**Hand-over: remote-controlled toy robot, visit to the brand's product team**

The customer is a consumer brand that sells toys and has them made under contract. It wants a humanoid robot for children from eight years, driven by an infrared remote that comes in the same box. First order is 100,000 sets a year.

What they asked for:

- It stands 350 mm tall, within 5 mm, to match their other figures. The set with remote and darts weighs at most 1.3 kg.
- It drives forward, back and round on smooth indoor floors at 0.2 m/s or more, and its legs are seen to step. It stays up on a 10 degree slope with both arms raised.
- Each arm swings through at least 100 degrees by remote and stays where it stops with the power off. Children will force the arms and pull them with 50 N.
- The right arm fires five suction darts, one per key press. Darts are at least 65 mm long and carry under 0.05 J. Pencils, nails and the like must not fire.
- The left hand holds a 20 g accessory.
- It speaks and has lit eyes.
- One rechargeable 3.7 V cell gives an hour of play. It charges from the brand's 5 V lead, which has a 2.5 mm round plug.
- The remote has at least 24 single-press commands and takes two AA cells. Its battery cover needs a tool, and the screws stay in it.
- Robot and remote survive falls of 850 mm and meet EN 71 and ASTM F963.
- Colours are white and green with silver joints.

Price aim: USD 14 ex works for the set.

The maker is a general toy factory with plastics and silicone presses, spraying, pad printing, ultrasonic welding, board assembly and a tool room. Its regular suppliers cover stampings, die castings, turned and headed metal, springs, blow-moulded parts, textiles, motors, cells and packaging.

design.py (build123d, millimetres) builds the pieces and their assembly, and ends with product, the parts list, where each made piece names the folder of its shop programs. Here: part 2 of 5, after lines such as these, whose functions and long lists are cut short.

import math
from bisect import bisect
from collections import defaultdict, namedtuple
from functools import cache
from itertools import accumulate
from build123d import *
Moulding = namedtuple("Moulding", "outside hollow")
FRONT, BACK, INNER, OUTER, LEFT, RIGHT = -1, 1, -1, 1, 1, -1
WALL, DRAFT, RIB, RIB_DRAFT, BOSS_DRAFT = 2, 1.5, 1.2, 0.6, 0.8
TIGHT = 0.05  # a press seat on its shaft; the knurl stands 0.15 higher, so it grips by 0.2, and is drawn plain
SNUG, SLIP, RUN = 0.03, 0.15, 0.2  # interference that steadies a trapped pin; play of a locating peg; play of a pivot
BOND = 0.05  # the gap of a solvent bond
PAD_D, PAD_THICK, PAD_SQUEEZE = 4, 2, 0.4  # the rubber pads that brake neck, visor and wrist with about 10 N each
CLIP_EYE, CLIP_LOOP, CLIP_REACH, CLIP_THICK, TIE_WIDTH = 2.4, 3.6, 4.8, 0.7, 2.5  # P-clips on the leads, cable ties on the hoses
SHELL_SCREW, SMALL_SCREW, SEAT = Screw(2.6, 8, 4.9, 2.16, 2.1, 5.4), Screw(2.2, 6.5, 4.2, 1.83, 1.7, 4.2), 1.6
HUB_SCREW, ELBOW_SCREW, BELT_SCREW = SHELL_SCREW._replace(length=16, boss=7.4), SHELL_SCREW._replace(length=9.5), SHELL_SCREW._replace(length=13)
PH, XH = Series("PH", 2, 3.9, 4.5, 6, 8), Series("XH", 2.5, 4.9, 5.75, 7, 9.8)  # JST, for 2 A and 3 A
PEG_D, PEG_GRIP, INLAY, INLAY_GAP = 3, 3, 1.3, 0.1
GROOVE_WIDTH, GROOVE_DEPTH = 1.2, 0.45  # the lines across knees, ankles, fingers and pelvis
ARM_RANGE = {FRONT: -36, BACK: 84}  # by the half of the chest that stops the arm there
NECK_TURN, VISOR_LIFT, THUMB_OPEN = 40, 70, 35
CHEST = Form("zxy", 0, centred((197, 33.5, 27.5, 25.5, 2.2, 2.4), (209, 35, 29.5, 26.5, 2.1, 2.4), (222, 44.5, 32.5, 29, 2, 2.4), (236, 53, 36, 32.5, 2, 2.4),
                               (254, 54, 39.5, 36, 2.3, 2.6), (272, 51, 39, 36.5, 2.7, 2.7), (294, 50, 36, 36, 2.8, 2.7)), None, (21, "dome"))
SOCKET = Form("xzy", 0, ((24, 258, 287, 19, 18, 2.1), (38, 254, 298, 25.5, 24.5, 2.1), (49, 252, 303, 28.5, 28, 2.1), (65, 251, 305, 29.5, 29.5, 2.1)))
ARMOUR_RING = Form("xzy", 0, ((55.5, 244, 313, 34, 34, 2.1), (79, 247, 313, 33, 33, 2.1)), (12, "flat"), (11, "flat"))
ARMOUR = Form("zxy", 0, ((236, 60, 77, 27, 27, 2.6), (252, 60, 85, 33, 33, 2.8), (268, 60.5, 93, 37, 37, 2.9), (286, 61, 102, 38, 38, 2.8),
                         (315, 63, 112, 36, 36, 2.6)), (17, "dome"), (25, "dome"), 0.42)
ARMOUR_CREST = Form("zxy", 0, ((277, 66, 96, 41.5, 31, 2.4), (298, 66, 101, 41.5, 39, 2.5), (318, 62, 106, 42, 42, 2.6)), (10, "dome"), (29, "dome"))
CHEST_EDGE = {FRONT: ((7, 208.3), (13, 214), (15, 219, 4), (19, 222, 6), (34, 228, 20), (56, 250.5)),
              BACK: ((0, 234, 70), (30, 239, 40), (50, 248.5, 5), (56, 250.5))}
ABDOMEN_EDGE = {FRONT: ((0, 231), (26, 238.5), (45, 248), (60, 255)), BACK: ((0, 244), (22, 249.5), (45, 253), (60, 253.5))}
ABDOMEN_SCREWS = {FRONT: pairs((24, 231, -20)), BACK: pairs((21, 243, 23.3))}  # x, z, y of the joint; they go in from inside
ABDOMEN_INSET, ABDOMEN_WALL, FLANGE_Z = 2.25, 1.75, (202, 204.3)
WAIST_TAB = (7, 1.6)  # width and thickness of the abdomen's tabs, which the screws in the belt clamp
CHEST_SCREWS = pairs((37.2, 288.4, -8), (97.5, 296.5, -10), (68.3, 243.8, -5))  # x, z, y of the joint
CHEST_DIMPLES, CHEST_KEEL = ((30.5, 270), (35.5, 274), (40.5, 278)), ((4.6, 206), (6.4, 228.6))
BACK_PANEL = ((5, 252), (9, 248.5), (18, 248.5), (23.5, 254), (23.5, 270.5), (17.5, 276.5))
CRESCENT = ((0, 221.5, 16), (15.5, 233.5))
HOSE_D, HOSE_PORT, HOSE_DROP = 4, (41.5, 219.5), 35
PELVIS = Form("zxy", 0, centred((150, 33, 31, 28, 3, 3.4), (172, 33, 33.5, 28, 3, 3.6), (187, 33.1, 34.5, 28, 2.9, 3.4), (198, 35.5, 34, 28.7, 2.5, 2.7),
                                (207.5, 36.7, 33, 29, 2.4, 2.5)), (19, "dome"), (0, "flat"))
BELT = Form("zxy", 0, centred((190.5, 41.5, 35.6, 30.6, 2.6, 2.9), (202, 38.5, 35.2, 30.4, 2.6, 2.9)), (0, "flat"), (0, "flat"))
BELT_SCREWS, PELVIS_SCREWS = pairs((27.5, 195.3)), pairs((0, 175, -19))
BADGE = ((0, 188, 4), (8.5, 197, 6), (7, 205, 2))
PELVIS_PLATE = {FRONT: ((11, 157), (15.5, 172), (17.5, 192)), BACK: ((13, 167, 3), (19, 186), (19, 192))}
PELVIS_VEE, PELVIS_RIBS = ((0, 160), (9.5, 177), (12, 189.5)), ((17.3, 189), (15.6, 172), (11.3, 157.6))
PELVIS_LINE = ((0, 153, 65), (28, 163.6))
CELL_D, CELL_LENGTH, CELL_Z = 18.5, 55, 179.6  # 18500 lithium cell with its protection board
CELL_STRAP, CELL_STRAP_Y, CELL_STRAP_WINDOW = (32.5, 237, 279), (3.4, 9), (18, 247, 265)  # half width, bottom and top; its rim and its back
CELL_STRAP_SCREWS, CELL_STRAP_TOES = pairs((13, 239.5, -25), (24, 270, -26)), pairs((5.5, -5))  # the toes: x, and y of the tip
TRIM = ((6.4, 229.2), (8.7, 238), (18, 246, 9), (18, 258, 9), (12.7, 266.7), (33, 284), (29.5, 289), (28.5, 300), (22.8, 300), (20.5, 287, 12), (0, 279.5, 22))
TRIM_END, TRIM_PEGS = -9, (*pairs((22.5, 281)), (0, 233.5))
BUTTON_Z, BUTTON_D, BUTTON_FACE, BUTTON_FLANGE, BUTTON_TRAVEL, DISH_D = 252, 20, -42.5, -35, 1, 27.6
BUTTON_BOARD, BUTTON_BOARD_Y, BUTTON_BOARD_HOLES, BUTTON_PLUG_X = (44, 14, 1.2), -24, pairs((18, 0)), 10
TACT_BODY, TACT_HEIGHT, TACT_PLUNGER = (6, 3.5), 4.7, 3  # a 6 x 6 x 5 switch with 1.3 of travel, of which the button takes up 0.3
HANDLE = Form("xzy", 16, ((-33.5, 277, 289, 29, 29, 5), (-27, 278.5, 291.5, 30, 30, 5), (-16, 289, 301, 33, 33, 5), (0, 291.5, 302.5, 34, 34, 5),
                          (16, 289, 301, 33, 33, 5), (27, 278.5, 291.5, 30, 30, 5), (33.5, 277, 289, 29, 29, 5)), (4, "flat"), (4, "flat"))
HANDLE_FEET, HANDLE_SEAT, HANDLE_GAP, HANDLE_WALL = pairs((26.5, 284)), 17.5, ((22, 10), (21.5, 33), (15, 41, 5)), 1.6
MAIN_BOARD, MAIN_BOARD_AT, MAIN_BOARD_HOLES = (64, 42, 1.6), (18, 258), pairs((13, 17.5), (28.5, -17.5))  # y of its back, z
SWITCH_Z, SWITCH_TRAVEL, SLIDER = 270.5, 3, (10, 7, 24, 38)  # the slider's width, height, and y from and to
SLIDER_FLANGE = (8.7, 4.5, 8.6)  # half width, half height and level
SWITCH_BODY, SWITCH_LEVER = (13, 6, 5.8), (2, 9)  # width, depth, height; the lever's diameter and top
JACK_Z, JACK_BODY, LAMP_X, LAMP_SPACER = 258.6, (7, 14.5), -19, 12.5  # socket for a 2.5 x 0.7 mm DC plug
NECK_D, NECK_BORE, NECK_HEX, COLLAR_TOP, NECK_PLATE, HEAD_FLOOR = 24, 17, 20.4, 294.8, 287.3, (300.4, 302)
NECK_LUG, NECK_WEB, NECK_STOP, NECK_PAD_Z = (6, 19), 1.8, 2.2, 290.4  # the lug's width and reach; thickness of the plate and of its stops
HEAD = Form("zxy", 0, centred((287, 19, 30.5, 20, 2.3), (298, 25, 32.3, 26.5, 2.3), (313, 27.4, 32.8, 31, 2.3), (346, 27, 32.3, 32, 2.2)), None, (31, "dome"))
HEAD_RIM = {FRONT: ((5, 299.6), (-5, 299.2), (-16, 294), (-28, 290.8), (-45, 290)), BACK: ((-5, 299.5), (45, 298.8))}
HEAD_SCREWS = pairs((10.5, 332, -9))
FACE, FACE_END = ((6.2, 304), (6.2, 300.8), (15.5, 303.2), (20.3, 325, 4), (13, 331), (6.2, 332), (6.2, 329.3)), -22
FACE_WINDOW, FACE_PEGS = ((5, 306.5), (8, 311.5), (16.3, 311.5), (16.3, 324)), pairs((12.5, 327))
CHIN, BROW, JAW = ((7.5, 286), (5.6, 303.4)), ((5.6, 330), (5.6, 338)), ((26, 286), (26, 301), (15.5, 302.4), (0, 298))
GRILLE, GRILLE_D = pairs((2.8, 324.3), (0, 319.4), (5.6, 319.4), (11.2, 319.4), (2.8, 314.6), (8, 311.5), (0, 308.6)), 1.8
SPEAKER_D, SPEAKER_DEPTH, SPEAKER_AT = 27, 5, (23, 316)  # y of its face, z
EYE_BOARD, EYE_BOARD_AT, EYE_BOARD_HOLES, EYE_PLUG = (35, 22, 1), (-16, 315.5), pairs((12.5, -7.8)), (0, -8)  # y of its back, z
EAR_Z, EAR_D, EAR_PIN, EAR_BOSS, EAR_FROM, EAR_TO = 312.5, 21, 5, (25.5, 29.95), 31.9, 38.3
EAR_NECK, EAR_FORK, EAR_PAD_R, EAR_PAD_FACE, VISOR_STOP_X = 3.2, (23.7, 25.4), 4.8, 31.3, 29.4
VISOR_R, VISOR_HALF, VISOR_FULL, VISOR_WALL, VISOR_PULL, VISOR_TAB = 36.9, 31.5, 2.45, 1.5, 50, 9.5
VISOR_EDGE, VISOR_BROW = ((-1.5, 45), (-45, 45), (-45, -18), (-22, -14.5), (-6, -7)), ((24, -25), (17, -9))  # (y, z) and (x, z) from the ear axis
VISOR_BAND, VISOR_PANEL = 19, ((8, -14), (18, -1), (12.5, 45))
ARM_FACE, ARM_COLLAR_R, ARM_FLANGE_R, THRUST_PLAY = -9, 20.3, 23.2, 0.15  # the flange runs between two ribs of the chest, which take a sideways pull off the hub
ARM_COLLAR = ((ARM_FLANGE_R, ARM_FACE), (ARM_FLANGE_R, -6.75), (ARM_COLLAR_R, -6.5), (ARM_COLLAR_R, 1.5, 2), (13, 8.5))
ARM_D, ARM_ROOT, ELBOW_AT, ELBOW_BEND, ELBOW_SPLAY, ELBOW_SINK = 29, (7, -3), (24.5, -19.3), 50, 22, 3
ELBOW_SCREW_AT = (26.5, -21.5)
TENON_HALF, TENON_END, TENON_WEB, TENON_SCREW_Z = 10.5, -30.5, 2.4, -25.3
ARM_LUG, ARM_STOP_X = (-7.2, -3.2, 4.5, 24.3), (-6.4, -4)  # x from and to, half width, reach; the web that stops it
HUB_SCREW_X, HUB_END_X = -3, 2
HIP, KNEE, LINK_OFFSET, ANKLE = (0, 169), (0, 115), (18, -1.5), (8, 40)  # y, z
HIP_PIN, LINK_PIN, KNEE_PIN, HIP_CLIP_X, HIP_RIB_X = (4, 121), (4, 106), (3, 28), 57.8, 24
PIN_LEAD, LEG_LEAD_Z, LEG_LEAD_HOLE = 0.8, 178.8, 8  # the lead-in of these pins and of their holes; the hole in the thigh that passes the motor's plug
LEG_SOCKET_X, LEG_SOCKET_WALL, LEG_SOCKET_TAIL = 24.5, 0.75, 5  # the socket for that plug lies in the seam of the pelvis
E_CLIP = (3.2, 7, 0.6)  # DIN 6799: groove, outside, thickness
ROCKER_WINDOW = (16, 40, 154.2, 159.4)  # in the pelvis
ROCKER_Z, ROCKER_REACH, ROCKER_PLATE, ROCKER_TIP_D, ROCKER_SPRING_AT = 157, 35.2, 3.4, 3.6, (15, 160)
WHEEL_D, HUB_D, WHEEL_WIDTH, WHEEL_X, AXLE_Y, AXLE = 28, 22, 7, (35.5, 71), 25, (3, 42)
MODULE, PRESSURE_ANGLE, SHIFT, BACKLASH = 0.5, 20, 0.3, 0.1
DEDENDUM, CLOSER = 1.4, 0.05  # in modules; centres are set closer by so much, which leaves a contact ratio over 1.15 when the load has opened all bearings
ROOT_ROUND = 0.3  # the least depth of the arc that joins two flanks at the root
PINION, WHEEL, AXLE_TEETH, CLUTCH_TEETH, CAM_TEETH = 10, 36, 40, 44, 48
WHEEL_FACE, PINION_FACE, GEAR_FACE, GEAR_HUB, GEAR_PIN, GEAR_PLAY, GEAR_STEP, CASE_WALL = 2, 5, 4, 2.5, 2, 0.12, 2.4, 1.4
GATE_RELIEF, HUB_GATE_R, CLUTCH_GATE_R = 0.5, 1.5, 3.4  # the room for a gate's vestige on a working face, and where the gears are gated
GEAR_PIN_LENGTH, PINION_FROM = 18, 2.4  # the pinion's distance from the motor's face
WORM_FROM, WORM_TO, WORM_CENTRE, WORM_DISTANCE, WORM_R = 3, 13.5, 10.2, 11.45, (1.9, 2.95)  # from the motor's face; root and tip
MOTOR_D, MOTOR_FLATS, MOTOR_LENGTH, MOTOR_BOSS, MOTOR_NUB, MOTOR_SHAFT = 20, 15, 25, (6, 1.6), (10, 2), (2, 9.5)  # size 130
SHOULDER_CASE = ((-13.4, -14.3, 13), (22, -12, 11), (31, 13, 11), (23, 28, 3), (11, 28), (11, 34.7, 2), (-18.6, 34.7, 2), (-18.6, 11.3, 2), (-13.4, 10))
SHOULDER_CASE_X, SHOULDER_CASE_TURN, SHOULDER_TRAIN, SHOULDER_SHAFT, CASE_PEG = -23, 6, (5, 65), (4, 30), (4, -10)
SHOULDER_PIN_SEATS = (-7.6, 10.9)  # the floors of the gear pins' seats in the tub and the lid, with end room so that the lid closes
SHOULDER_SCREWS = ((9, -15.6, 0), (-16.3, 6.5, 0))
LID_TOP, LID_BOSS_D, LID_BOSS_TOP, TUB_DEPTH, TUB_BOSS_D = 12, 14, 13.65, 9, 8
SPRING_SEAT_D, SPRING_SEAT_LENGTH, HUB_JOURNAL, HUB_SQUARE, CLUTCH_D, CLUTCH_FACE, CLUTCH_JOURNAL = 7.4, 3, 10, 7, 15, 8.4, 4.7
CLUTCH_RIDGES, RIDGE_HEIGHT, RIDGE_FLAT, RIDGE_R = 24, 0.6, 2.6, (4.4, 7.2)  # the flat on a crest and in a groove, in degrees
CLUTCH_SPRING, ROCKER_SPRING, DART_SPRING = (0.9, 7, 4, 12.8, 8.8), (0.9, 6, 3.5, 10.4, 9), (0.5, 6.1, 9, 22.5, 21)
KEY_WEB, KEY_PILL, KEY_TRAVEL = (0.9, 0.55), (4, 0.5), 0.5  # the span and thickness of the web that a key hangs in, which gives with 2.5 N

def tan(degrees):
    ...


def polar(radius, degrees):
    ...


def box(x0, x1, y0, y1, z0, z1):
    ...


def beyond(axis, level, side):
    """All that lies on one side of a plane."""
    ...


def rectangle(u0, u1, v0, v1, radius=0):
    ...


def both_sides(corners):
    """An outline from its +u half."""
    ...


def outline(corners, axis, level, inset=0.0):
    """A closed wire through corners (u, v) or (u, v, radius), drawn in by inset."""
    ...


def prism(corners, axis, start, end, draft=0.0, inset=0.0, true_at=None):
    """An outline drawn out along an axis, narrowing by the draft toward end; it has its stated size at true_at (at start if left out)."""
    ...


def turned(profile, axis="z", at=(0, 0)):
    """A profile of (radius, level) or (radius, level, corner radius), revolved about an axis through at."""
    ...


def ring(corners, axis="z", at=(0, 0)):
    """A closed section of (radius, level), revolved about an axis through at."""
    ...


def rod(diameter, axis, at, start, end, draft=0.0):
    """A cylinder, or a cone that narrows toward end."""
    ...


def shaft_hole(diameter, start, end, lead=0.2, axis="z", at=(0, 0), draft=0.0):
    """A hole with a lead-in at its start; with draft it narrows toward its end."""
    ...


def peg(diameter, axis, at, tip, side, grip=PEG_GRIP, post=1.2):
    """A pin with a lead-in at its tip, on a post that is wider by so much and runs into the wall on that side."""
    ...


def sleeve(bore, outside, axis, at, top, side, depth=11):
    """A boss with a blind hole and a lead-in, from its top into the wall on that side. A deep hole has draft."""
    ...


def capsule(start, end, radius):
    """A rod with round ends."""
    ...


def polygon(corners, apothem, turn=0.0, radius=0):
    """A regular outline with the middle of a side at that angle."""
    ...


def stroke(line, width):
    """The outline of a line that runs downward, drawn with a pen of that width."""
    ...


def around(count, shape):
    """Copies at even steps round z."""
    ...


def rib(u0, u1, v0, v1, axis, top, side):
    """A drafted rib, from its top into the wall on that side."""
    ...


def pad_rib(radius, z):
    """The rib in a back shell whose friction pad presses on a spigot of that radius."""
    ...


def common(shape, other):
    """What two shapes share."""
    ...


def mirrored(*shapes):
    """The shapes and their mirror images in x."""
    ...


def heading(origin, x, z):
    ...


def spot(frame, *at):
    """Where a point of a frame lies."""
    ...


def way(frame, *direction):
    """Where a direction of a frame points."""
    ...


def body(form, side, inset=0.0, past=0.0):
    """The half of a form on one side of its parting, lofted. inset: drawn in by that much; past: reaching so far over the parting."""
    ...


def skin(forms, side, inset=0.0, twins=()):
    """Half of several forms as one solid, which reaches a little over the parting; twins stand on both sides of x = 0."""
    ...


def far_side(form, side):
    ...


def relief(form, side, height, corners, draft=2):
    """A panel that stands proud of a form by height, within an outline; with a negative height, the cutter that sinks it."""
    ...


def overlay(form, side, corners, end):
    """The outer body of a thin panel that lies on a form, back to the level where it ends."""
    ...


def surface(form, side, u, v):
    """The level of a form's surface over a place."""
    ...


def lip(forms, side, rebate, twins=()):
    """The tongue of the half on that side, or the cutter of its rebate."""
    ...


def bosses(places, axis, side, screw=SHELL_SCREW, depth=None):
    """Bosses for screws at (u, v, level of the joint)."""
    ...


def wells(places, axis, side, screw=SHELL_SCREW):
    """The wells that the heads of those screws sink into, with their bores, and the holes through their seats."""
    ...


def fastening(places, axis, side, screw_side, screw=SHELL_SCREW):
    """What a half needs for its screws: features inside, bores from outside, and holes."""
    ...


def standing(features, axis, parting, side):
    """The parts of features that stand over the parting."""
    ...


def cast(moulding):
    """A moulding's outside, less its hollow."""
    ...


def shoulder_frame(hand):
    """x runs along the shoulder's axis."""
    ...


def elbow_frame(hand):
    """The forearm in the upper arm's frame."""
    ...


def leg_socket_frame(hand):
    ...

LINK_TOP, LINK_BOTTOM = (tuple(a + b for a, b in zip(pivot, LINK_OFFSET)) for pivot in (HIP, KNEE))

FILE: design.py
def make_hose_tie():
    """Drawn tight round a hose, with its tail cut off."""
    r = HOSE_D / 2
    with BuildPart() as piece:
        add([rod(HOSE_D + 2, "z", (0, 0), 0, TIE_WIDTH), box(-1.8, 1.8, r + 0.3, r + 3.5, 0, TIE_WIDTH)])
        add(rod(HOSE_D, "z", (0, 0), 0, TIE_WIDTH), mode=Mode.SUBTRACT)
    return piece.part


def make_tact_switch():
    with BuildPart() as piece:
        Box(TACT_BODY[0], TACT_BODY[0], TACT_BODY[1], align=(Align.CENTER, Align.CENTER, Align.MIN))
        add(rod(TACT_PLUNGER + 0.1, "z", (0, 0), 1, TACT_HEIGHT), mode=Mode.SUBTRACT)
    return piece.part


def make_tact_plunger():
    with BuildPart() as piece:
        add(rod(TACT_PLUNGER, "z", (0, 0), 1 + BUTTON_TRAVEL, TACT_HEIGHT))
    return piece.part


def make_slide_switch():
    with BuildPart() as piece:
        Box(*SWITCH_BODY, align=(Align.CENTER, Align.CENTER, Align.MIN))
        add(box(-2 - SWITCH_TRAVEL / 2, 2 + SWITCH_TRAVEL / 2, -1.55, 1.55, 1.5, 9), mode=Mode.SUBTRACT)
    return piece.part


def make_switch_lever():
    with BuildPart() as piece:
        add([box(-2, 2, -1.5, 1.5, 1.55, SWITCH_BODY[2]), rod(SWITCH_LEVER[0], "z", (0, 0), 2, SWITCH_LEVER[1])])
    return piece.part


def make_jack():
    with BuildPart() as piece:
        Box(JACK_BODY[0], JACK_BODY[0], JACK_BODY[1], align=(Align.CENTER, Align.CENTER, Align.MIN))
        add(rod(5.1, "z", (0, 0), 1, JACK_BODY[1] + 3))
        add(ring(rectangle(0.35, 1.4, JACK_BODY[1] - 5, JACK_BODY[1] + 4)), mode=Mode.SUBTRACT)
    return piece.part


def make_lamp_spacer():
    """A stand-off with two sockets, which brings the charge lamp up to the back."""
    with BuildPart() as piece:
        Cylinder(2.25, LAMP_SPACER, align=(Align.CENTER, Align.CENTER, Align.MIN))
        add([box(x - 0.24, x + 0.24, -0.24, 0.24, 5, LAMP_SPACER) for x in (-1.27, 1.27)], mode=Mode.SUBTRACT)
    return piece.part


def housing(series, ways, grown, start, end):
    """A block with the outline of a socket."""
    length, width = (series.pitch * (ways - 1) + series.ends) / 2 + grown, series.width / 2 + grown
    return box(-length, length, -width, width, start, end)


def plug_nose(series, ways, grip=0.0):
    """What goes into the socket, with its key."""
    return [housing(series, ways, grip - 0.5, 1.5, series.height), box(-0.6, 0.6, 0, series.width / 2, 3, series.height)]


def make_socket(series, ways):
    with BuildPart() as piece:
        add(housing(series, ways, 0, 0, series.height))
        add(plug_nose(series, ways), mode=Mode.SUBTRACT)
    return piece.part


def make_leg_socket():
    """An in-line socket, whose head lies between a rib and the wall of the pelvis."""
    with BuildPart() as piece:
        add([housing(PH, 2, LEG_SOCKET_WALL, HIP_RIB_X + RIB + 0.1 - LEG_SOCKET_X, PH.height), housing(PH, 2, 0, -LEG_SOCKET_TAIL, 1)])
        add(plug_nose(PH, 2), mode=Mode.SUBTRACT)
    return piece.part


def make_plug(series, ways):
    with BuildPart() as piece:
        add([*plug_nose(series, ways, 0.015), housing(series, ways, -0.05, series.height, series.mated)])
    return piece.part


def make_key_pill():
    with BuildPart() as piece:
        Cylinder(KEY_PILL[0] / 2, KEY_PILL[1], align=(Align.CENTER, Align.CENTER, Align.MIN))
    return piece.part


def bare_board(size, holes, hole_d=2.4, lands=()):
    """A board with its fixing holes; lands: further holes as (x, y, diameter)."""
    with BuildPart() as piece:
        with BuildSketch():
            RectangleRounded(*size[:2], 2)
            for x, y, diameter in (*((x, y, hole_d) for x, y in holes), *lands):
                with Locations((x, y)):
                    Circle(diameter / 2, mode=Mode.SUBTRACT)
        extrude(amount=size[2])
    return piece.part


def make_main_board():
    return bare_board(MAIN_BOARD, MAIN_BOARD_HOLES)


def make_button_board():
    return bare_board(BUTTON_BOARD, BUTTON_BOARD_HOLES)


def make_eye_board():
    return bare_board(EYE_BOARD, EYE_BOARD_HOLES)


# ================================================================ torso
SHOULDER_FORMS = (SOCKET, ARMOUR_RING, ARMOUR, ARMOUR_CREST)
NECK_STOP_X = NECK_LUG[1] * math.sin(math.radians(NECK_TURN)) + NECK_LUG[0] / 2 * math.cos(math.radians(NECK_TURN))
HOSE_FRAME = Pos(HOSE_PORT[0], 0, HOSE_PORT[1]) * Rot(0, HOSE_DROP, 0)


def shoulder_cradle(side):
    """Two ribs that take the bosses and the peg of a shoulder drive; the outer one backs the arm's flange, and a third ties it to the armour."""
    lid, tub = SHOULDER_CASE_X + LID_TOP + 0.45, SHOULDER_CASE_X - TUB_DEPTH - 0.45
    roof = ARM_LUG[3] + 1
    ribs = [rib(lid, lid + RIB, -19.5, roof + RIB, "y", 0, side).cut(rod(LID_BOSS_D + 0.1, "x", (0, 0), lid - 2, lid + 4)), rib(lid + 0.3, 20, roof, roof + RIB - 0.1, "y", 0, side),
            rib(tub - RIB, tub, CASE_PEG[1] - 4.5, 7, "y", 0, side).cut(rod(TUB_BOSS_D + 0.1, "x", (0, 0), tub - 4, tub + 2),
                                                                        rod(CASE_PEG[0] + 0.1, "x", (0, CASE_PEG[1]), tub - 4, tub + 2))]
    return mirrored(*(shoulder_frame(LEFT) * each for each in ribs))


def arm_stop(side):
    """A web that keeps the arm's flange in, and that the arm's lug meets at one end of its swing."""
    web = rib(*ARM_STOP_X, -26, ARM_LUG[3] + 1.5, "y", 0, side)
    swept = common(rod(2 * ARM_LUG[3] + 0.8, "x", (0, 0), -10, 0), Rot(-ARM_RANGE[side], 0, 0) * beyond("y", side * (ARM_LUG[2] + 0.05), -side))
    return mirrored(shoulder_frame(LEFT) * web.cut(common(swept, beyond("z", -6 if side == BACK else 10, 1))))


@cache
def chest(side):
    """Chest, shoulder sockets and armour in one shell. The front carries boards, cell and drives; the back is a cover without leads."""
    inside, bores, holes = fastening(CHEST_SCREWS, "y", side, BACK)
    inside += shoulder_cradle(side) + arm_stop(side)
    inside += [rib(-24, 24, NECK_PLATE - NECK_WEB / 2, NECK_PLATE + NECK_WEB / 2, "y", 0, side)]
    inside += bosses(ABDOMEN_SCREWS[side], "y", side, depth=7.3)
    holes += [prism(both_sides([*CHEST_EDGE[side], (56, 180)]), "y", -side * 2, side * 50, 1, true_at=0), rod(NECK_D + 0.4, "z", (0, 0), NECK_PLATE - 2, 300)]
    holes += mirrored(shoulder_frame(LEFT) * turned([(ARM_FLANGE_R + 0.3, ARM_FACE + 0.1), *((r + 0.3, x + THRUST_PLAY) for r, x in ARM_COLLAR[1:3]), (ARM_COLLAR_R + 0.3, 12)], "x"))
    if side == FRONT:
        raised = [relief(CHEST, side, 0.5, rectangle(x - 2.2, x + 2.2, z - 2.2, z + 2.2, 2.1), 0) for x, z in CHEST_DIMPLES]
        raised += [relief(CHEST, side, 0.7, both_sides(CHEST_KEEL))]
        inside += bosses([(x, BUTTON_Z + z, BUTTON_BOARD_Y) for x, z in BUTTON_BOARD_HOLES], "y", side, SMALL_SCREW)
        inside += bosses(CELL_STRAP_SCREWS, "y", side, SMALL_SCREW, 7.3)
        inside += mirrored(rib(NECK_STOP_X, NECK_STOP_X + NECK_STOP, NECK_PLATE - 4, NECK_PLATE, "y", -11, side))
        holes += [rod(DISH_D + 0.4, "y", (0, BUTTON_Z), -50, -30), *(rod(PEG_D, "y", at, -50, -26) for at in TRIM_PEGS), box(-19, 19, 0, 2, 288, 296)]
    else:
        raised = [relief(CHEST, side, 1, both_sides(BACK_PANEL))]
        inside += [rod(9.4, "y", at, HANDLE_SEAT - SEAT, 50, -1) for at in HANDLE_FEET]
        inside += [pad_rib(NECK_D / 2, NECK_PAD_Z)]
        bores += [rod(6.6, "y", at, HANDLE_SEAT, 50, -1) for at in HANDLE_FEET]
        holes += [turned([(3, 0), (2.7, HANDLE_SEAT - SEAT), (1.45, HANDLE_SEAT - SEAT), (1.45, HANDLE_SEAT + 0.3)], "y", at) for at in HANDLE_FEET]
        half = (SLIDER[0] + SWITCH_TRAVEL) / 2 + 0.3
        window = rectangle(-half, half, SWITCH_Z - SLIDER[1] / 2 - 0.25, SWITCH_Z + SLIDER[1] / 2 + 0.25)
        holes += [prism(window, "y", 30, 45), rod(5.4, "y", (0, JACK_Z), 30, 45), rod(3.3, "y", (LAMP_X, JACK_Z), 30, 45)]
    with BuildPart() as outside:
        add(skin((CHEST,), side, 0, SHOULDER_FORMS))
        add([turned([(22.5, 286), (20.5, COLLAR_TOP - 0.5, 1.5), (NECK_D / 2, COLLAR_TOP)]), *raised])
        add(far_side(CHEST, side), mode=Mode.SUBTRACT)
        add(standing(inside, "y", 0, side) + (lip((CHEST,), side, False, SHOULDER_FORMS) if side == FRONT else []))
        add(bores, mode=Mode.SUBTRACT)
    with BuildPart() as hollow:
        add(skin((CHEST,), side, WALL, SHOULDER_FORMS))
        add(turned([(19, 286), (17.5, COLLAR_TOP - 2.4), (NECK_D / 2, COLLAR_TOP - WALL)]))
        add([far_side(CHEST, side), *inside], mode=Mode.SUBTRACT)
        add(holes + (lip((CHEST,), side, True, SHOULDER_FORMS) if side == BACK else []))
    return Moulding(outside.part, hollow.part)


def make_chest_front():
    return cast(chest(FRONT))


def make_chest_back():
    return cast(chest(BACK))


def waist_tabs(side, grown=0.0):
    """They hang from the abdomen's flange, between the bosses of the screws in the belt."""
    half, thickness = WAIST_TAB[0] / 2 + grown, WAIST_TAB[1] + grown
    return [prism([(x - half, FLANGE_Z[0] + 1), (x - half, z - half, 3), (x + half, z - half, 3), (x + half, FLANGE_Z[0] + 1)], "y", 0, side * thickness) for x, z in BELT_SCREWS]


@cache
def abdomen(side):
    """The waist: it is screwed into the chest, its flange stands on the shelf of the pelvis."""
    places, bore, floor = ABDOMEN_SCREWS[side], SHELL_SCREW.boss + RUN, BELT_SCREWS[0][0] - WAIST_TAB[0] / 2 - 0.5
    with BuildPart() as outside:
        add(body(CHEST, side, ABDOMEN_INSET, 0.4))
        add([beyond("z", sum(FLANGE_Z) / 2, -1), beyond("z", 260, 1)], mode=Mode.SUBTRACT)
        add(common(body(CHEST, side, 0.3, 0.6), prism(rectangle(-50, 50, *FLANGE_Z), "y", -side, side * 40, RIB_DRAFT, true_at=0)))
        add([*mirrored(HOSE_FRAME * turned([(6, -3), (5.2, 2.2, 1.5), (0, 2.8)], "x")), *waist_tabs(side)])
        if side == BACK:
            add(common(body(CHEST, side, ABDOMEN_INSET - 0.9, 0.2), prism(both_sides(CRESCENT), "y", 15, 45, 2, true_at=28)))
        add([far_side(CHEST, side), *(rod(bore, "y", at, level, side * 50, -1.5) for *at, level in places)], mode=Mode.SUBTRACT)
    with BuildPart() as hollow:
        add(body(CHEST, side, ABDOMEN_INSET + ABDOMEN_WALL, 1))
        add([rod(bore + 2.8, "y", at, level - side * SEAT, side * 50, -1.5) for *at, level in places], mode=Mode.SUBTRACT)
        add(mirrored(rib(floor, 40, 185, FLANGE_Z[0] + ABDOMEN_WALL, "y", -side * 2, side)), mode=Mode.SUBTRACT)
        add([rod(SHELL_SCREW.d + 0.3, "y", at, level - side * 2, level + side * 2) for *at, level in (*places, *((*at, 0) for at in BELT_SCREWS))])
        add([prism(both_sides([*ABDOMEN_EDGE[side], (60, 280)]), "y", -side * 2, side * 50, 1, true_at=0), *mirrored(HOSE_FRAME * rod(HOSE_D + 0.1, "x", (0, 0), -7, 5))])
    return Moulding(outside.part, hollow.part)


def make_abdomen_front():
    return cast(abdomen(FRONT))


def make_abdomen_back():
    return cast(abdomen(BACK))


@cache
def cell_strap():
    """A tray on four hollow legs. It carries the main board, and its toes keep the cell down; with both off, the cell lifts out of the pelvis."""
    (half, bottom, top), (rim, back), (window, *sills) = CELL_STRAP, CELL_STRAP_Y, CELL_STRAP_WINDOW
    shape, cell = rectangle(-half, half, bottom, top, 3), CELL_Z + CELL_LENGTH + 0.1
    legs, bores, holes = wells(CELL_STRAP_SCREWS, "y", BACK, SMALL_SCREW)
    seats = bosses([(x, MAIN_BOARD_AT[1] + z, MAIN_BOARD_AT[0] - MAIN_BOARD[2]) for x, z in MAIN_BOARD_HOLES], "y", FRONT, SMALL_SCREW, 7)
    with BuildPart() as outside:
        add(prism(shape, "y", back, rim, 1))
        add(prism(shape, "y", rim, back - SEAT, 1, RIB), mode=Mode.SUBTRACT)
        add([prism(rectangle(x - 0.8, x + 0.8, cell, cell + 9), "y", back, tip, RIB_DRAFT) for x, tip in CELL_STRAP_TOES])
        add([common(leg, beyond("y", back, FRONT)) for leg in legs] + [common(seat, beyond("y", back, BACK)) for seat in seats])
    with BuildPart() as hollow:
        add([*bores, *holes, prism(rectangle(-window, window, *sills, 4), "y", back - SEAT, back)])
    return Moulding(outside.part, hollow.part)


def make_cell_strap():
    return cast(cell_strap())


def link_pin_cores():
    """The side cores that make the holes for the links' pin; its knurl seats in the left one."""
    return [rod(LINK_PIN[0] + play, "x", LINK_TOP, hand * 22, hand * 90) for hand, play in ((LEFT, -TIGHT), (RIGHT, GEAR_PLAY))]


@cache
def pelvis(side):
    """It carries the cell, the hip pin and the rocker."""
    forms = (PELVIS, BELT)
    clamps, shelf = [(*at, side * WAIST_TAB[1]) for at in BELT_SCREWS], FLANGE_Z[0] - 0.03
    inside, bores, holes = wells([*PELVIS_SCREWS, *clamps], "y", side) if side == BACK else (bosses(PELVIS_SCREWS, "y", side) + bosses(clamps, "y", side, depth=19), [], [])
    inside += [rib(-45, 45, shelf - RIB, shelf, "y", 0, side), rib(-14, 14, 184, 184 + RIB, "y", 0, side), rib(-7, 7, 163.9, 163.9 + RIB, "y", 0, side)]
    inside += mirrored(rib(HIP_RIB_X, HIP_RIB_X + RIB, HIP[1] - 4.5, LEG_LEAD_Z + 6, "y", 0, side))
    holes += [common(body(CHEST, side, ABDOMEN_INSET - 0.55, 2), box(-40, 40, -40, 40, FLANGE_Z[1] - 1, 212)), rod(CELL_D + 0.3, "z", (0, 0), 183, shelf + 1)]
    holes += [rod(HIP_PIN[0] + 0.05, "x", HIP, -10, 10), rod(3 + RUN, "z", (0, 0), 145, 166.5), *(common(tab, beyond("z", shelf - RIB - 0.5, 1)) for tab in waist_tabs(side, SLIP))]
    holes += mirrored(rod(E_CLIP[0] + 0.05, "x", HIP, 22, 27), rod(HIP_PIN[0] + 0.05, "x", HIP, 28, 40), leg_socket_frame(LEFT) * housing(PH, 2, 0.1, -LEG_SOCKET_TAIL, 15))
    holes += mirrored(rod(5, "z", (17, 0), shelf - 4, shelf + 1), prism(rectangle(*ROCKER_WINDOW), "y", -side * 2, side * 4.2, 2))
    raised = [relief(PELVIS, side, 0.9, both_sides(PELVIS_PLATE[side]))]
    if side == FRONT:
        x, z = ROCKER_SPRING_AT
        seat = -ROCKER_PLATE / 2 - ROCKER_SPRING[4]
        inside += mirrored(rib(x - 3.2, x + 3.2, z - RIB / 2, z + RIB / 2, "y", seat, side), peg(3.8, "y", (x, z), seat + 2.5, side, 1, 0))
        raised += [relief(PELVIS, side, 2.4, both_sides(BADGE), 4), relief(PELVIS, side, 1.5, both_sides(PELVIS_VEE)),
                   *mirrored(relief(PELVIS, side, 1.7, stroke(PELVIS_RIBS, 2.4), 0.6))]
        rim = [prism(both_sides(BADGE), "y", -30, -45, 0, inset) for inset in (1.9, 1.9 + GROOVE_WIDTH)]
        bores += [rim[0].cut(rim[1], body(PELVIS, side, GROOVE_DEPTH - 2.4, 0.25))]
        holes += [box(-2.2, 2.2, 0, 2, 145, 154), *mirrored(box(28, 40, 0, 2, HIP[1] - 2.5, LEG_LEAD_Z + 4.5))]  # the tongue stops short of the pins and the leads
    else:
        inside += mirrored(*(rib(x - 1.5, x + 3.2, z + 2, shelf - 0.5, "y", y + 0.5, side) for x, z, y in clamps if x > 0))  # it ties the well to the shelf
        bores += [relief(PELVIS, side, -GROOVE_DEPTH, both_sides([*PELVIS_LINE, *((x, z + GROOVE_WIDTH, *r) for x, z, *r in reversed(PELVIS_LINE))]), 0)]
    with BuildPart() as outside:
        add(skin(forms, side))
        add(raised)
        add(far_side(PELVIS, side), mode=Mode.SUBTRACT)
        add(standing(inside, "y", 0, side) + (lip(forms, side, False) if side == FRONT else []))
        add(bores, mode=Mode.SUBTRACT)
    with BuildPart() as hollow:
        add(skin(forms, side, WALL))
        add([far_side(PELVIS, side), *inside], mode=Mode.SUBTRACT)
        add(holes + (lip(forms, side, True) if side == BACK else []))
    return Moulding(outside.part, hollow.part)


def make_pelvis_front():
    return cast(pelvis(FRONT))


def make_pelvis_back():
    with BuildPart() as piece:
        add(cast(pelvis(BACK)))
        add(link_pin_cores(), mode=Mode.SUBTRACT)
    return piece.part


def inlay_pegs(form, side, places):
    """Pegs under a panel, which are bonded into the wall of the form."""
    return [peg(PEG_D - BOND, form.axes[2], at, surface(form, side, *at) - side * PEG_GRIP, side, 4, 0) for at in places]


@cache
def trim():
    """The green Y on the chest, with the dish round the power button."""
    at, r = (0, BUTTON_Z), BUTTON_D / 2 + 0.3
    with BuildPart() as outside:
        add(overlay(CHEST, FRONT, both_sides(TRIM), TRIM_END))
        add(turned([(r, BUTTON_FLANGE - 1.5), (DISH_D / 2, BUTTON_FACE), (DISH_D / 2 + 1, BUTTON_FACE - 3)], "y", at), mode=Mode.SUBTRACT)
    with BuildPart() as hollow:
        add([body(CHEST, FRONT, -INLAY_GAP, 1), *mirrored(body(SOCKET, FRONT, -INLAY_GAP, 0.8))])
        add([rod(DISH_D - 0.4, "y", at, BUTTON_FLANGE, -50, -2), *inlay_pegs(CHEST, FRONT, TRIM_PEGS)], mode=Mode.SUBTRACT)
        add(rod(2 * r - 0.05, "y", at, BUTTON_FLANGE + 1, BUTTON_FLANGE - 2))
    return Moulding(outside.part, hollow.part)


def make_chest_trim():
    return cast(trim())


def make_power_button():
    """z = 0 is the face of its flange."""
    r, crown, stem = BUTTON_D / 2, BUTTON_FLANGE - BUTTON_FACE, BUTTON_FLANGE - BUTTON_BOARD_Y + TACT_HEIGHT
    with BuildPart() as piece:
        add(turned([(1.4, stem), (1.6, crown - 1.6), (r - 1.8, crown - 3.2, 2), (r - 1.5, -1.2), (r + 2, -1.2), (r + 2, 0), (r, 0), (r - 0.2, crown - 2.2, 2.5), (3.5, crown)]))
    return piece.part


@cache
def handle():
    """An open channel that stands on the back on two bosses."""
    with BuildPart() as outside:
        add(body(HANDLE, BACK))
    with BuildPart() as hollow:
        add([body(HANDLE, BACK, HANDLE_WALL, 1), body(CHEST, BACK, -INLAY_GAP, 1), *mirrored(body(SOCKET, BACK, -INLAY_GAP, 0.8))])
        add(prism(both_sides(HANDLE_GAP), "z", 270, 310))
        add([sleeve(SHELL_SCREW.pilot + 0.05, 5.8, "y", at, HANDLE_SEAT, BACK, 17) for at in HANDLE_FEET], mode=Mode.SUBTRACT)
    return Moulding(outside.part, hollow.part)


def make_handle():
    return cast(handle())

def make_switch_slider():
    """Its flange closes the window from inside. z = 0 is its open end."""
    width, height, start, end = SLIDER
    length = end - start
    with BuildPart() as piece:
        add([prism(rectangle(-width / 2, width / 2, -height / 2, height / 2, 0.8), "z", SLIDER_FLANGE[2], level, 1) for level in (0, length - 0.6)])
        add(prism(rectangle(-SLIDER_FLANGE[0], SLIDER_FLANGE[0], -SLIDER_FLANGE[1], SLIDER_FLANGE[1], 1), "z", SLIDER_FLANGE[2], SLIDER_FLANGE[2] + RIB))
        add([prism(rectangle(x - 0.7, x + 0.7, 1 - height / 2, height / 2 - 1), "z", length - 0.7, length, 15) for x in (-2.8, 0, 2.8)])
        add([prism(rectangle(x - 0.85, x + 0.85, 1.3 - height / 2, height / 2 - 1.3), "z", 0, length - 3, 1) for x in (-2.9, 2.9)], mode=Mode.SUBTRACT)
        add(rod(SWITCH_LEVER[0] + SLIP, "z", (0, 0), 0, 5), mode=Mode.SUBTRACT)
    return piece.part


# ================================================================ head
VISOR_FRAME = Pos(0, 0, EAR_Z) * Rot(VISOR_PULL, 0, 0)


def neck_bore():
    return rod(NECK_BORE + 0.7, "z", (0, 0), 330, 275, BOSS_DRAFT)


def make_neck():
    """Its hexagon lies in the head's floor; its lug meets two stops in the chest."""
    r, under, low, high = NECK_D / 2, NECK_PLATE - NECK_WEB / 2 - 0.2, HEAD_FLOOR[0] - 0.15, HEAD_FLOOR[1] + 0.15
    with BuildPart() as piece:
        add(turned([(0, under - 2.8), (r + 2.5, under - 1.8), (r + 2.5, under - 0.15), (r, under), (r, COLLAR_TOP + 0.05), (18, COLLAR_TOP + 0.4), (18, COLLAR_TOP + 1.8),
                    (r, COLLAR_TOP + 2.2), (r, low - 0.05), (9, low + 0.1), (9, high - 0.1), (r + 0.5, high + 0.1), (r + 0.5, high + 1.6), (0, high + 2.4)]))
        add(prism(polygon(6, NECK_HEX / 2, 90), "z", low - 0.5, high + 0.5))
        add(prism(rectangle(-NECK_LUG[0] / 2, NECK_LUG[0] / 2, under - 1.8, under - 0.2), "y", -r, -NECK_LUG[1], RIB_DRAFT, true_at=-NECK_LUG[1]))
        add(neck_bore(), mode=Mode.SUBTRACT)
    return piece.part


def ear_cores():
    return mirrored(rod(EAR_PIN + SLIP, "x", (0, EAR_Z), 22, 90))


@cache
def head(side):
    inside, bores, holes = fastening(HEAD_SCREWS, "y", side, BACK)
    inside += [rib(-30, 30, *HEAD_FLOOR, "y", 0, side)]
    holes += [prism([*HEAD_RIM[side], (side * 45, 280), (-side * 5, 280)], "x", -40, 40), prism(polygon(6, NECK_HEX / 2 + 0.05, 90), "z", 297, 304)]
    if side == FRONT:
        ears = mirrored(turned([(0, EAR_BOSS[0] - 0.05), (5, EAR_BOSS[0] + 0.1), (5, EAR_BOSS[1] - 0.1), (0, EAR_BOSS[1] + 0.05)], "x", (0, EAR_Z)))
        raised = [relief(HEAD, side, 1, both_sides(JAW)), relief(HEAD, side, 3, both_sides(CHIN)), relief(HEAD, side, 1.2, both_sides(BROW))]
        inside += bosses([(x, EYE_BOARD_AT[1] + z, EYE_BOARD_AT[0] - EYE_BOARD[2]) for x, z in EYE_BOARD_HOLES], "y", side, SMALL_SCREW) + ears
        holes += [prism(both_sides(FACE_WINDOW), "y", -18, -45, 1), *(rod(PEG_D, "y", at, -50, surface(HEAD, side, *at) + 6) for at in FACE_PEGS)]
    else:
        raised = mirrored(prism(rectangle(20, VISOR_STOP_X, EAR_Z - 8.5, EAR_Z), "y", -0.2, 17, 1))  # the visor's stops
        y, r = SPEAKER_AT[0], SPEAKER_D / 2
        inside += [ring([(r - 1.6, y), (r + 0.2, y), (r + 2.2, y + 10), (r - 1.9, y + 10)], "y", (0, SPEAKER_AT[1]))]
        holes += [rod(GRILLE_D, "y", at, y - 0.5, 40) for at in GRILLE]
        notch = (EAR_NECK + SLIP) / 2
        inside += mirrored(rib(EAR_FORK[0], 28, EAR_Z - 4, EAR_Z + 4, "y", 0, side))  # the forks that keep the ears in, and from turning
        holes += mirrored(rod(10.3, "x", (0, EAR_Z), EAR_FORK[1], 35), box(20, 30, -1, notch, EAR_Z - notch, EAR_Z + notch),
                          prism(rectangle(20, VISOR_STOP_X - 1.6, EAR_Z - 6.9, EAR_Z - 3.6), "y", -0.3, 15.4, 1))
    with BuildPart() as outside:
        add(skin((HEAD,), side))
        add(raised)
        add(far_side(HEAD, side), mode=Mode.SUBTRACT)
        add(standing(inside, "y", 0, side) if side == BACK else lip((HEAD,), side, False))
        add(bores if side == BACK else ears, mode=Mode.SUBTRACT if side == BACK else Mode.ADD)
    with BuildPart() as hollow:
        add(skin((HEAD,), side, WALL))
        add([far_side(HEAD, side), *inside], mode=Mode.SUBTRACT)
        add(holes + (lip((HEAD,), side, True) if side == BACK else []))
    return Moulding(outside.part, hollow.part)


def make_head_front():
    with BuildPart() as piece:
        add(cast(head(FRONT)))
        add(ear_cores(), mode=Mode.SUBTRACT)
    return piece.part


def make_head_back():
    return cast(head(BACK))


@cache
def face_lens():
    """The dark window in front of the eyes."""
    with BuildPart() as hollow:
        add(body(HEAD, FRONT, -INLAY_GAP, 1))
        add(inlay_pegs(HEAD, FRONT, FACE_PEGS), mode=Mode.SUBTRACT)
    return Moulding(overlay(HEAD, FRONT, both_sides(FACE), FACE_END), hollow.part)


def make_face_lens():
    return cast(face_lens())


def helmet(grown):
    """The visor's surface, turned about the ears' axis."""
    r, half = VISOR_R + grown, VISOR_HALF + grown
    fine = [Vector(math.copysign(half * abs(math.cos(t)) ** (2 / VISOR_FULL), math.cos(t)), 0,
                   -r * abs(math.sin(t)) ** (2 / VISOR_FULL)) for t in (k * math.pi / 400 for k in range(401))]
    run = [0, *accumulate((b - a).length for a, b in zip(fine, fine[1:]))]
    points = [Vector(half, 0, 0), *(fine[bisect(run, run[-1] * k / 12)] for k in range(1, 12)), Vector(-half, 0, 0)]
    profile = Wire([Edge.make_spline(points, [Vector(-0.02, 0, -1), Vector(-0.02, 0, 1)]), Edge.make_line(points[-1], points[0])])
    return Solid.revolve(Face(profile), 360, Axis.X)


def visor_cores():
    return mirrored(rod(EAR_PIN + RUN, "x", (0, 0), VISOR_HALF - 3, 90))


@cache
def visor():
    """It swings up about the ears. Its z runs through the middle of the shield."""
    upright, inner = Rot(-VISOR_PULL, 0, 0), VISOR_HALF - VISOR_WALL
    heel = polar(18, VISOR_LIFT)  # it meets the head's stops
    shield = prism([(0, 0), heel, *VISOR_EDGE], "x", -40, 40).fuse(rod(2 * VISOR_TAB, "x", (0, 0), -40, 40))
    tabs = mirrored(turned([(0, inner), (VISOR_TAB, inner + 0.15), (VISOR_TAB, VISOR_HALF - 0.45), (0, VISOR_HALF)], "x"))
    with BuildPart() as outside:
        add(helmet(0))
        add(common(helmet(0.3), prism(rectangle(-VISOR_BAND, VISOR_BAND, -50, 50), "z", -1, 45, 2, true_at=28)))
        add(common(helmet(0.9), prism(both_sides(VISOR_PANEL), "z", -1, 45, 2, true_at=32)))
        add(beyond("z", 0, -1), mode=Mode.SUBTRACT)
        add([common(tab, beyond("z", 0, -1)) for tab in tabs])
    with BuildPart() as hollow:
        add(common(helmet(-VISOR_WALL), beyond("z", 0, 1)))
        add([upright * box(-39, 39, -44, 44, -44, 44).cut(shield), upright * prism(both_sides(VISOR_BROW), "y", -12, -50)])
    return Moulding(outside.part, hollow.part)


def make_visor():
    with BuildPart() as piece:
        add(cast(visor()))
        add(visor_cores(), mode=Mode.SUBTRACT)
    return piece.part


def make_ear():
    """The visor turns on its pin, whose square neck lies in the head's fork; the ring inside carries a friction pad. z = 0 is its rim."""
    r, top, pin, seat = EAR_D / 2, EAR_TO - EAR_FROM, EAR_PIN / 2, EAR_PAD_FACE + PAD_THICK - PAD_SQUEEZE - EAR_FROM
    low, high = EAR_FORK[0] - 0.05 - EAR_FROM, EAR_FORK[1] + 0.3 - EAR_FROM
    with BuildPart() as piece:
        add(turned([(pin - 0.5, low - 2), (pin, low - 1.5), (pin, low), (1, low), (1, high), (pin - 0.3, high), (pin, high + 0.3),
                    (pin, 0), (pin + 0.1, top - 2), (r - 3.6, top - 2.2), (r - 1.8, 2.8), (r - 1.7, 0), (r, 0), (r - 0.2, 3.6, 1), (r - 3, top - 0.5, 1),
                    (5.6, top - 0.4), (5.2, top - 0.9), (4.6, top - 0.3), (0, top)]))
        add(prism(polygon(4, EAR_NECK / 2, 0, 0.3), "z", low, high))
        add(ring([(EAR_PAD_R - 0.7, seat), (EAR_PAD_R + 0.7, seat), (EAR_PAD_R + 0.8, top - 1.7), (EAR_PAD_R - 0.8, top - 1.7)]))
    return piece.part


def ear_slides():
    """Two jaws that form the neck of the ear's pin."""
    return [box(0, side * 90, -6, 6, -12, EAR_FORK[1] + 0.6 - EAR_FROM).cut(make_ear()) for side in (1, -1)]


# ================================================================ gears and the shoulder drives
def centres(teeth, mate):
    return MODULE * (teeth + mate) / 2 - CLOSER


def toothed(count, start, end):
    """Involute teeth with fully rounded roots, one of them on +x. The pinion's profile is shifted outward, the wheels' inward."""
    shift, angle = (SHIFT if count == PINION else -SHIFT), math.radians(PRESSURE_ANGLE)
    pitch = MODULE * count / 2
    base, root, tip = pitch * math.cos(angle), pitch + MODULE * (shift - DEDENDUM), pitch + MODULE * (shift + 1)
    involute = lambda a: math.tan(a) - a
    half = lambda r: math.degrees((math.pi / 2 + 2 * shift * math.tan(angle) - BACKLASH) / count + involute(angle) - involute(math.acos(min(base / r, 1))))
    foot = max(base, root + ROOT_ROUND)
    edges = []
    for k in range(count):
        at = lambda r, flank, step=0: (*polar(r, 360 * (k + step) / count + flank * half(r)), start)
        flanks = [Edge.make_three_point_arc(*(at(r, flank) for r in (foot, (foot + tip) / 2, tip))) for flank in (-1, 1)]
        gap = Edge.make_three_point_arc(at(foot, 1), at(root, 0, 0.5), at(foot, -1, 1))
        edges += [flanks[0], Edge.make_line(at(tip, -1), at(tip, 1)), flanks[1], gap]
    return Solid.extrude(Face(Wire(edges)), (0, 0, end - start))


def bearing_to(frame, other):
    """The angle about a frame's z at which another frame's origin lies."""
    x, y, _ = (frame.inverse() * other).position
    return math.degrees(math.atan2(y, x))


def meshed(frame, teeth, mate, mate_teeth):
    """A gear's frame, turned so that its teeth fit those of its mate."""
    facing = Vector(way(frame, 0, 0, 1)).dot(Vector(way(mate, 0, 0, 1)))
    return frame * Rot(0, 0, bearing_to(frame, mate) + 180 / teeth + facing * bearing_to(mate, frame) * mate_teeth / teeth)


def worm_hand(motor, wheel):
    """1 if the wheel's teeth at the worm run toward the worm's tip as the wheel turns forward, else -1."""
    outward = Vector(spot(motor, 0, 0, WORM_CENTRE)) - wheel.position
    return int(math.copysign(1, Vector(way(wheel, 0, 0, 1)).cross(outward).dot(Vector(way(motor, 0, 0, 1)))))


def worm_meshed(motor, wheel):
    """The worm's frame, turned so that its groove takes a tooth of the wheel."""
    leads = WORM_CENTRE / (math.pi * MODULE) - worm_hand(motor, wheel) * bearing_to(wheel, motor * Pos(0, 0, WORM_CENTRE)) * WHEEL / 360
    return motor * Rot(0, 0, bearing_to(motor, wheel) - 360 * leads)


def make_compound_gear():
    """z = 0 is the wheel's face on the side of the hub. A notch in the hub's end keeps the gate off the thrust face."""
    with BuildPart() as piece:
        add([toothed(WHEEL, 0, WHEEL_FACE), toothed(PINION, WHEEL_FACE, WHEEL_FACE + PINION_FACE), rod(3.9, "z", (0, 0), 0, -GEAR_HUB)])
        add(shaft_hole(GEAR_PIN + GEAR_PLAY, -GEAR_HUB, WHEEL_FACE + PINION_FACE), mode=Mode.SUBTRACT)
        add(box(0, 2 * HUB_GATE_R, -0.8, 0.8, -GEAR_HUB, GATE_RELIEF - GEAR_HUB), mode=Mode.SUBTRACT)
    return piece.part


def make_motor_pinion():
    """Its closed nose stops on the end of the motor's shaft."""
    depth = MOTOR_SHAFT[1] - PINION_FROM
    with BuildPart() as piece:
        add([toothed(PINION, 0, PINION_FACE), rod(3.8, "z", (0, 0), PINION_FACE, depth + 1, 2)])
        add(shaft_hole(MOTOR_SHAFT[0] - TIGHT, 0, depth), mode=Mode.SUBTRACT)
    return piece.part


def make_axle_gear():
    with BuildPart() as piece:
        add(toothed(AXLE_TEETH, 0, GEAR_FACE))
        add([shaft_hole(AXLE[0] - TIGHT, 0, GEAR_FACE), ring([(3.2, 0), (8, 0), (7.8, GEAR_FACE / 2), (3.4, GEAR_FACE / 2)])], mode=Mode.SUBTRACT)
    return piece.part


def worm_core():
    return turned([(MOTOR_SHAFT[0] / 2 + 0.2, -20), (MOTOR_SHAFT[0] / 2 + 0.2, WORM_FROM), (MOTOR_SHAFT[0] / 2 - TIGHT / 2, WORM_FROM + 0.3),
                   (MOTOR_SHAFT[0] / 2 - TIGHT / 2, MOTOR_SHAFT[1])])


def make_worm():
    """One start, right-handed. z = 0 is the motor's face."""
    lead, (root, tip), pitch_r = math.pi * MODULE, WORM_R, WORM_DISTANCE - MODULE * (WHEEL / 2 - SHIFT)
    half = lambda r: lead / 4 + BACKLASH + (r - pitch_r) * tan(PRESSURE_ANGLE)
    gap = Face(outline([(root, -half(root)), (tip + 0.1, -half(tip + 0.1)), (tip + 0.1, half(tip + 0.1)), (root, half(root))], "y", 0))
    groove = Solid.sweep(gap, Edge.make_helix(lead, lead, pitch_r), is_frenet=True)
    with BuildPart() as piece:
        add(turned([(0, WORM_FROM - 0.2), (tip, WORM_FROM), (tip, WORM_TO - 0.2), (0, WORM_TO)]))
        for k in range(3, int(WORM_TO / lead) + 1):
            add(Pos(0, 0, k * lead) * groove, mode=Mode.SUBTRACT)
        add(worm_core(), mode=Mode.SUBTRACT)
    return piece.part


def clutch_ridges(play=0.0):
    """An unbroken ring of ridges that hang from z = 0, so that the arm drops no more than 7.5 degrees when they have clicked.
    Under the spring's 25 to 29 N their greased 50 degree flanks ride over each other at 0.28 N m."""
    def across(r):
        crest, foot = (r * tan(angle / 2) + play for angle in (RIDGE_FLAT, 360 / CLUTCH_RIDGES - RIDGE_FLAT))
        return outline([(-foot, 0), (-crest, -RIDGE_HEIGHT - play), (crest, -RIDGE_HEIGHT - play), (foot, 0)], "x", r)
    return around(CLUTCH_RIDGES, Solid.make_loft([across(RIDGE_R[0] - 5 * play), across(RIDGE_R[1] + 5 * play)], True))


def make_clutch_gear():
    """It turns freely on the shaft; a spring holds its grooves on the hub's ridges. z = 0 is that face."""
    with BuildPart() as piece:
        add(toothed(CLUTCH_TEETH, -GEAR_FACE, 0))
        add([shaft_hole(CLUTCH_JOURNAL + GEAR_PLAY, -GEAR_FACE, 0), *clutch_ridges(0.02)], mode=Mode.SUBTRACT)
        add(ring([(4.4, -GEAR_FACE), (9, -GEAR_FACE), (8.8, -2.4), (4.6, -2.4)]), mode=Mode.SUBTRACT)
    return piece.part


HUB_SCREW_Z, HUB_END_Z = (x - SHOULDER_CASE_X - CLUTCH_FACE for x in (HUB_SCREW_X, HUB_END_X))


def hub_core():
    return rod(HUB_SCREW.d + 0.2, "y", (0, HUB_SCREW_Z), -5, 60)


def make_shoulder_hub():
    """Clutch plate, journal, and the square that drives the arm. z = 0 is the plate's face; a groove in it clears the clutch gear's gate."""
    shoulder, half = ARM_FACE - SHOULDER_CASE_X - CLUTCH_FACE, HUB_SQUARE / 2
    with BuildPart() as piece:
        add([rod(CLUTCH_D, "z", (0, 0), 0, 2), rod(HUB_JOURNAL, "z", (0, 0), 2, shoulder, BOSS_DRAFT), *clutch_ridges()])
        add(prism(rectangle(-half, half, -half, half, 0.6), "z", shoulder, HUB_END_Z, RIB_DRAFT, true_at=HUB_SCREW_Z))
        add([shaft_hole(SHOULDER_SHAFT[0] - TIGHT, 0, 5, 0.1), rod(SHOULDER_SHAFT[0] + 0.05, "z", (0, 0), 5, HUB_END_Z, -BOSS_DRAFT), hub_core()], mode=Mode.SUBTRACT)
        add(ring([(CLUTCH_GATE_R + r, z) for r, z in ((-0.8, 0), (0.8, 0), (0.7, GATE_RELIEF), (-0.7, GATE_RELIEF))]), mode=Mode.SUBTRACT)
    return piece.part


def motor_cradle(frame, side, tail, front=True):
    """The ribs that hold a motor which lies in the seam of a case, and their notches. The motor's y is the case's z. tail: the rear rib's ends and thickness."""
    ribs = [rib(-5.5, 13, 0.25, 0.25 + RIB, "y", 0, side)] * front
    ribs += [rib(*tail[:2], -MOTOR_LENGTH - 0.3, -MOTOR_LENGTH - 0.3 - tail[2], "y", 0, side),
             rib(-6, 6, *((-12.6, -11.4) if front else (-23.4, -22.2)), "y", side * (MOTOR_FLATS / 2 + 0.03), side)]
    notches = [rod(MOTOR_BOSS[0] - TIGHT, "z", (0, 0), -0.5, 2)] * front + [rod(MOTOR_NUB[0] + 0.05, "z", (0, 0), 1 - MOTOR_LENGTH, -MOTOR_LENGTH - MOTOR_NUB[1] - 0.2)]
    return [frame * each for each in ribs], [frame * each for each in notches]


SECOND_AT = Vector(polar(centres(CLUTCH_TEETH, PINION), SHOULDER_TRAIN[0]))
FIRST_AT = SECOND_AT + Vector(polar(centres(WHEEL, PINION), SHOULDER_TRAIN[1]))
SHOULDER_GEARS = (Pos(FIRST_AT.X, FIRST_AT.Y, -WHEEL_FACE / 2), Pos(SECOND_AT.X, SECOND_AT.Y, GEAR_STEP - WHEEL_FACE / 2))
SHOULDER_MOTOR = heading((FIRST_AT.X - WORM_CENTRE, FIRST_AT.Y + WORM_DISTANCE, 0), (0, 1, 0), (1, 0, 0))


def case_frame(hand):
    """A shoulder drive: z runs outward along the axis, from the seam of its case."""
    tilt = polar(1, SHOULDER_CASE_TURN)
    return Rot(0, 0, 90 - 90 * hand) * shoulder_frame(LEFT) * heading((SHOULDER_CASE_X, 0, 0), (0, *tilt), (1, 0, 0))


def screw_lugs(places, side, reach):
    """Bosses on the outside of a case, or the ears of its lid; each is tied to the wall, which lies so far off."""
    height = SEAT if side > 0 else -6.5
    ties = [[(x + u, y + v, 2.4) for u, v in ((-2.6, -2.6), (2.6, -2.6), (2.6, 2.6), (-2.6, 2.6))] for x, y, _ in places]
    ties = [[(u + dx * (dx * (u - x) > 0), v + dy * (dy * (v - y) > 0), r) for u, v, r in tie] for tie, (x, y, _), (dx, dy) in zip(ties, places, reach)]
    bore = SMALL_SCREW.d + 0.3 if side > 0 else SMALL_SCREW.pilot + 0.05
    return [prism(tie, "z", 0, height, 1) for tie in ties], [rod(bore, "z", at, 0, height + side, BOSS_DRAFT) for *at, _ in places]


@cache
def shoulder_case(side):
    """The tub (side -1) or the lid (side 1) of a shoulder drive."""
    depth = LID_TOP if side > 0 else -TUB_DEPTH
    inside, holes = motor_cradle(SHOULDER_MOTOR, side, (-8, 8, 7))
    bevel = lambda wall: Pos(SHOULDER_MOTOR.position) * Rot(side * 40, 0, 0) * beyond("y", MOTOR_D / 2 + 0.1 + wall, 1)
    lugs, bores = screw_lugs(SHOULDER_SCREWS, side, ((0, 4), (4, 0)))
    for gear in SHOULDER_GEARS:
        x, y, z = gear.position
        top = z + WHEEL_FACE + PINION_FACE + GEAR_PLAY if side > 0 else z - GEAR_HUB - GEAR_PLAY
        bore, floor = GEAR_PIN + (0.03 if side > 0 else -SNUG), SHOULDER_PIN_SEATS[side > 0]
        inside += [sleeve(bore, 4.2, "z", (x, y), top, side, abs(floor - top))]
        holes += [rod(bore, "z", (x, y), top + side, floor)]
    if side > 0:
        raised = [rod(LID_BOSS_D + 0.05, "z", (0, 0), depth - 1, LID_BOSS_TOP, BOSS_DRAFT)]
        holes += [rod(HUB_JOURNAL + RUN, "z", (0, 0), depth - 2, LID_BOSS_TOP + 1, BOSS_DRAFT)]
    else:
        raised = [rod(TUB_BOSS_D + 0.05, "z", (0, 0), depth + 1, depth - 4.5, 1),
                  rod(CASE_PEG[0] + 0.05, "z", polar(CASE_PEG[1], 90 - SHOULDER_CASE_TURN), depth + 1, depth - 3, 1)]
        holes += [rod(SHOULDER_SHAFT[0] + GEAR_PLAY, "z", (0, 0), depth - 4.6, depth + CASE_WALL + 0.1, -RIB_DRAFT)]
        holes += [SHOULDER_MOTOR * box(-5.2, 5.2, -6, -TUB_DEPTH - 1, 0.1 - MOTOR_LENGTH, 3.2 - MOTOR_LENGTH)]  # for the motor's tags
    with BuildPart() as outside:
        add(prism(SHOULDER_CASE, "z", 0, depth, 1))
        add(bevel(1), mode=Mode.SUBTRACT)
        add(raised + lugs)
    with BuildPart() as hollow:
        add(prism(SHOULDER_CASE, "z", 0, depth - side * CASE_WALL, 1, CASE_WALL))
        add([bevel(0), *inside], mode=Mode.SUBTRACT)
        add(holes + bores)
    return Moulding(outside.part, hollow.part)


def make_shoulder_case():
    return cast(shoulder_case(-1))


def make_shoulder_lid():
    return cast(shoulder_case(1))


# ================================================================ arms
def tenon():
    """The channel under the left elbow that the forearm is screwed to: its body, and the room in it."""
    frame = elbow_frame(LEFT)
    seen = lambda half, y, top, end: [spot(frame, x, y, z)[::2] for x, z in ((-half, top), (half, top), (half, end), (-half, end))]
    outer = common(prism(seen(TENON_HALF, 0, 0, TENON_END), "y", 0, -32, 1, true_at=-15), frame * beyond("y", 0, 1))
    return outer, common(prism(seen(TENON_HALF - WALL, 0, -7, TENON_END - 8), "y", 0, -40, 1, true_at=-15), frame * beyond("y", TENON_WEB, 1))


def tenon_hole(hand):
    """Where the hole through the tenon starts, and which way it runs."""
    return spot(elbow_frame(hand), 0, 0, TENON_SCREW_Z), way(elbow_frame(hand), 0, 1, 0)


@cache
def upper_arm(side):
    """The left one. x runs along the shoulder's axis."""
    ends, half = [Vector(x, 0, z) for x, z in (ARM_ROOT, ELBOW_AT)], HUB_SQUARE / 2
    inside, bores, holes = (a + b for a, b in zip(fastening([(HUB_SCREW_X, 0, side * half)], "y", side, BACK, HUB_SCREW), fastening([(*ELBOW_SCREW_AT, 0)], "y", side, BACK)))
    inside += [rib(HUB_END_X - 1.9, HUB_END_X - 0.5, -6, 6, "y", 0, side)]
    holes += [box(-10, HUB_END_X + 0.3, -half, half, -half - 0.03, half + 0.03)]
    channel, room = tenon()
    drafted = lambda x, draft: Pos(x, 0, 0) * Rot(0, 0, -side * draft) * beyond("x", 0, -1)
    with BuildPart() as outside:
        add([turned(ARM_COLLAR, "x"), capsule(*ends, ARM_D / 2), prism(rectangle(ARM_LUG[0] + 0.1, ARM_LUG[1], 19, ARM_LUG[3] - 0.4), "y", 0, side * ARM_LUG[2], 1)])
        add([beyond("y", 0, -side), drafted(ARM_FACE, RIB_DRAFT)], mode=Mode.SUBTRACT)
        add([channel] if side == FRONT else bores, mode=Mode.ADD if side == FRONT else Mode.SUBTRACT)
    with BuildPart() as hollow:
        add([turned([(ARM_COLLAR_R - WALL, ARM_FACE), (ARM_COLLAR_R - WALL, 0.7), (11.8, 6.8)], "x"), capsule(*ends, ARM_D / 2 - WALL), *[room] * (side == FRONT)])
        add([beyond("y", 0, -side), drafted(ARM_FACE + 2.35, 1), *inside], mode=Mode.SUBTRACT)
        add(holes)
    return Moulding(outside.part, hollow.part)
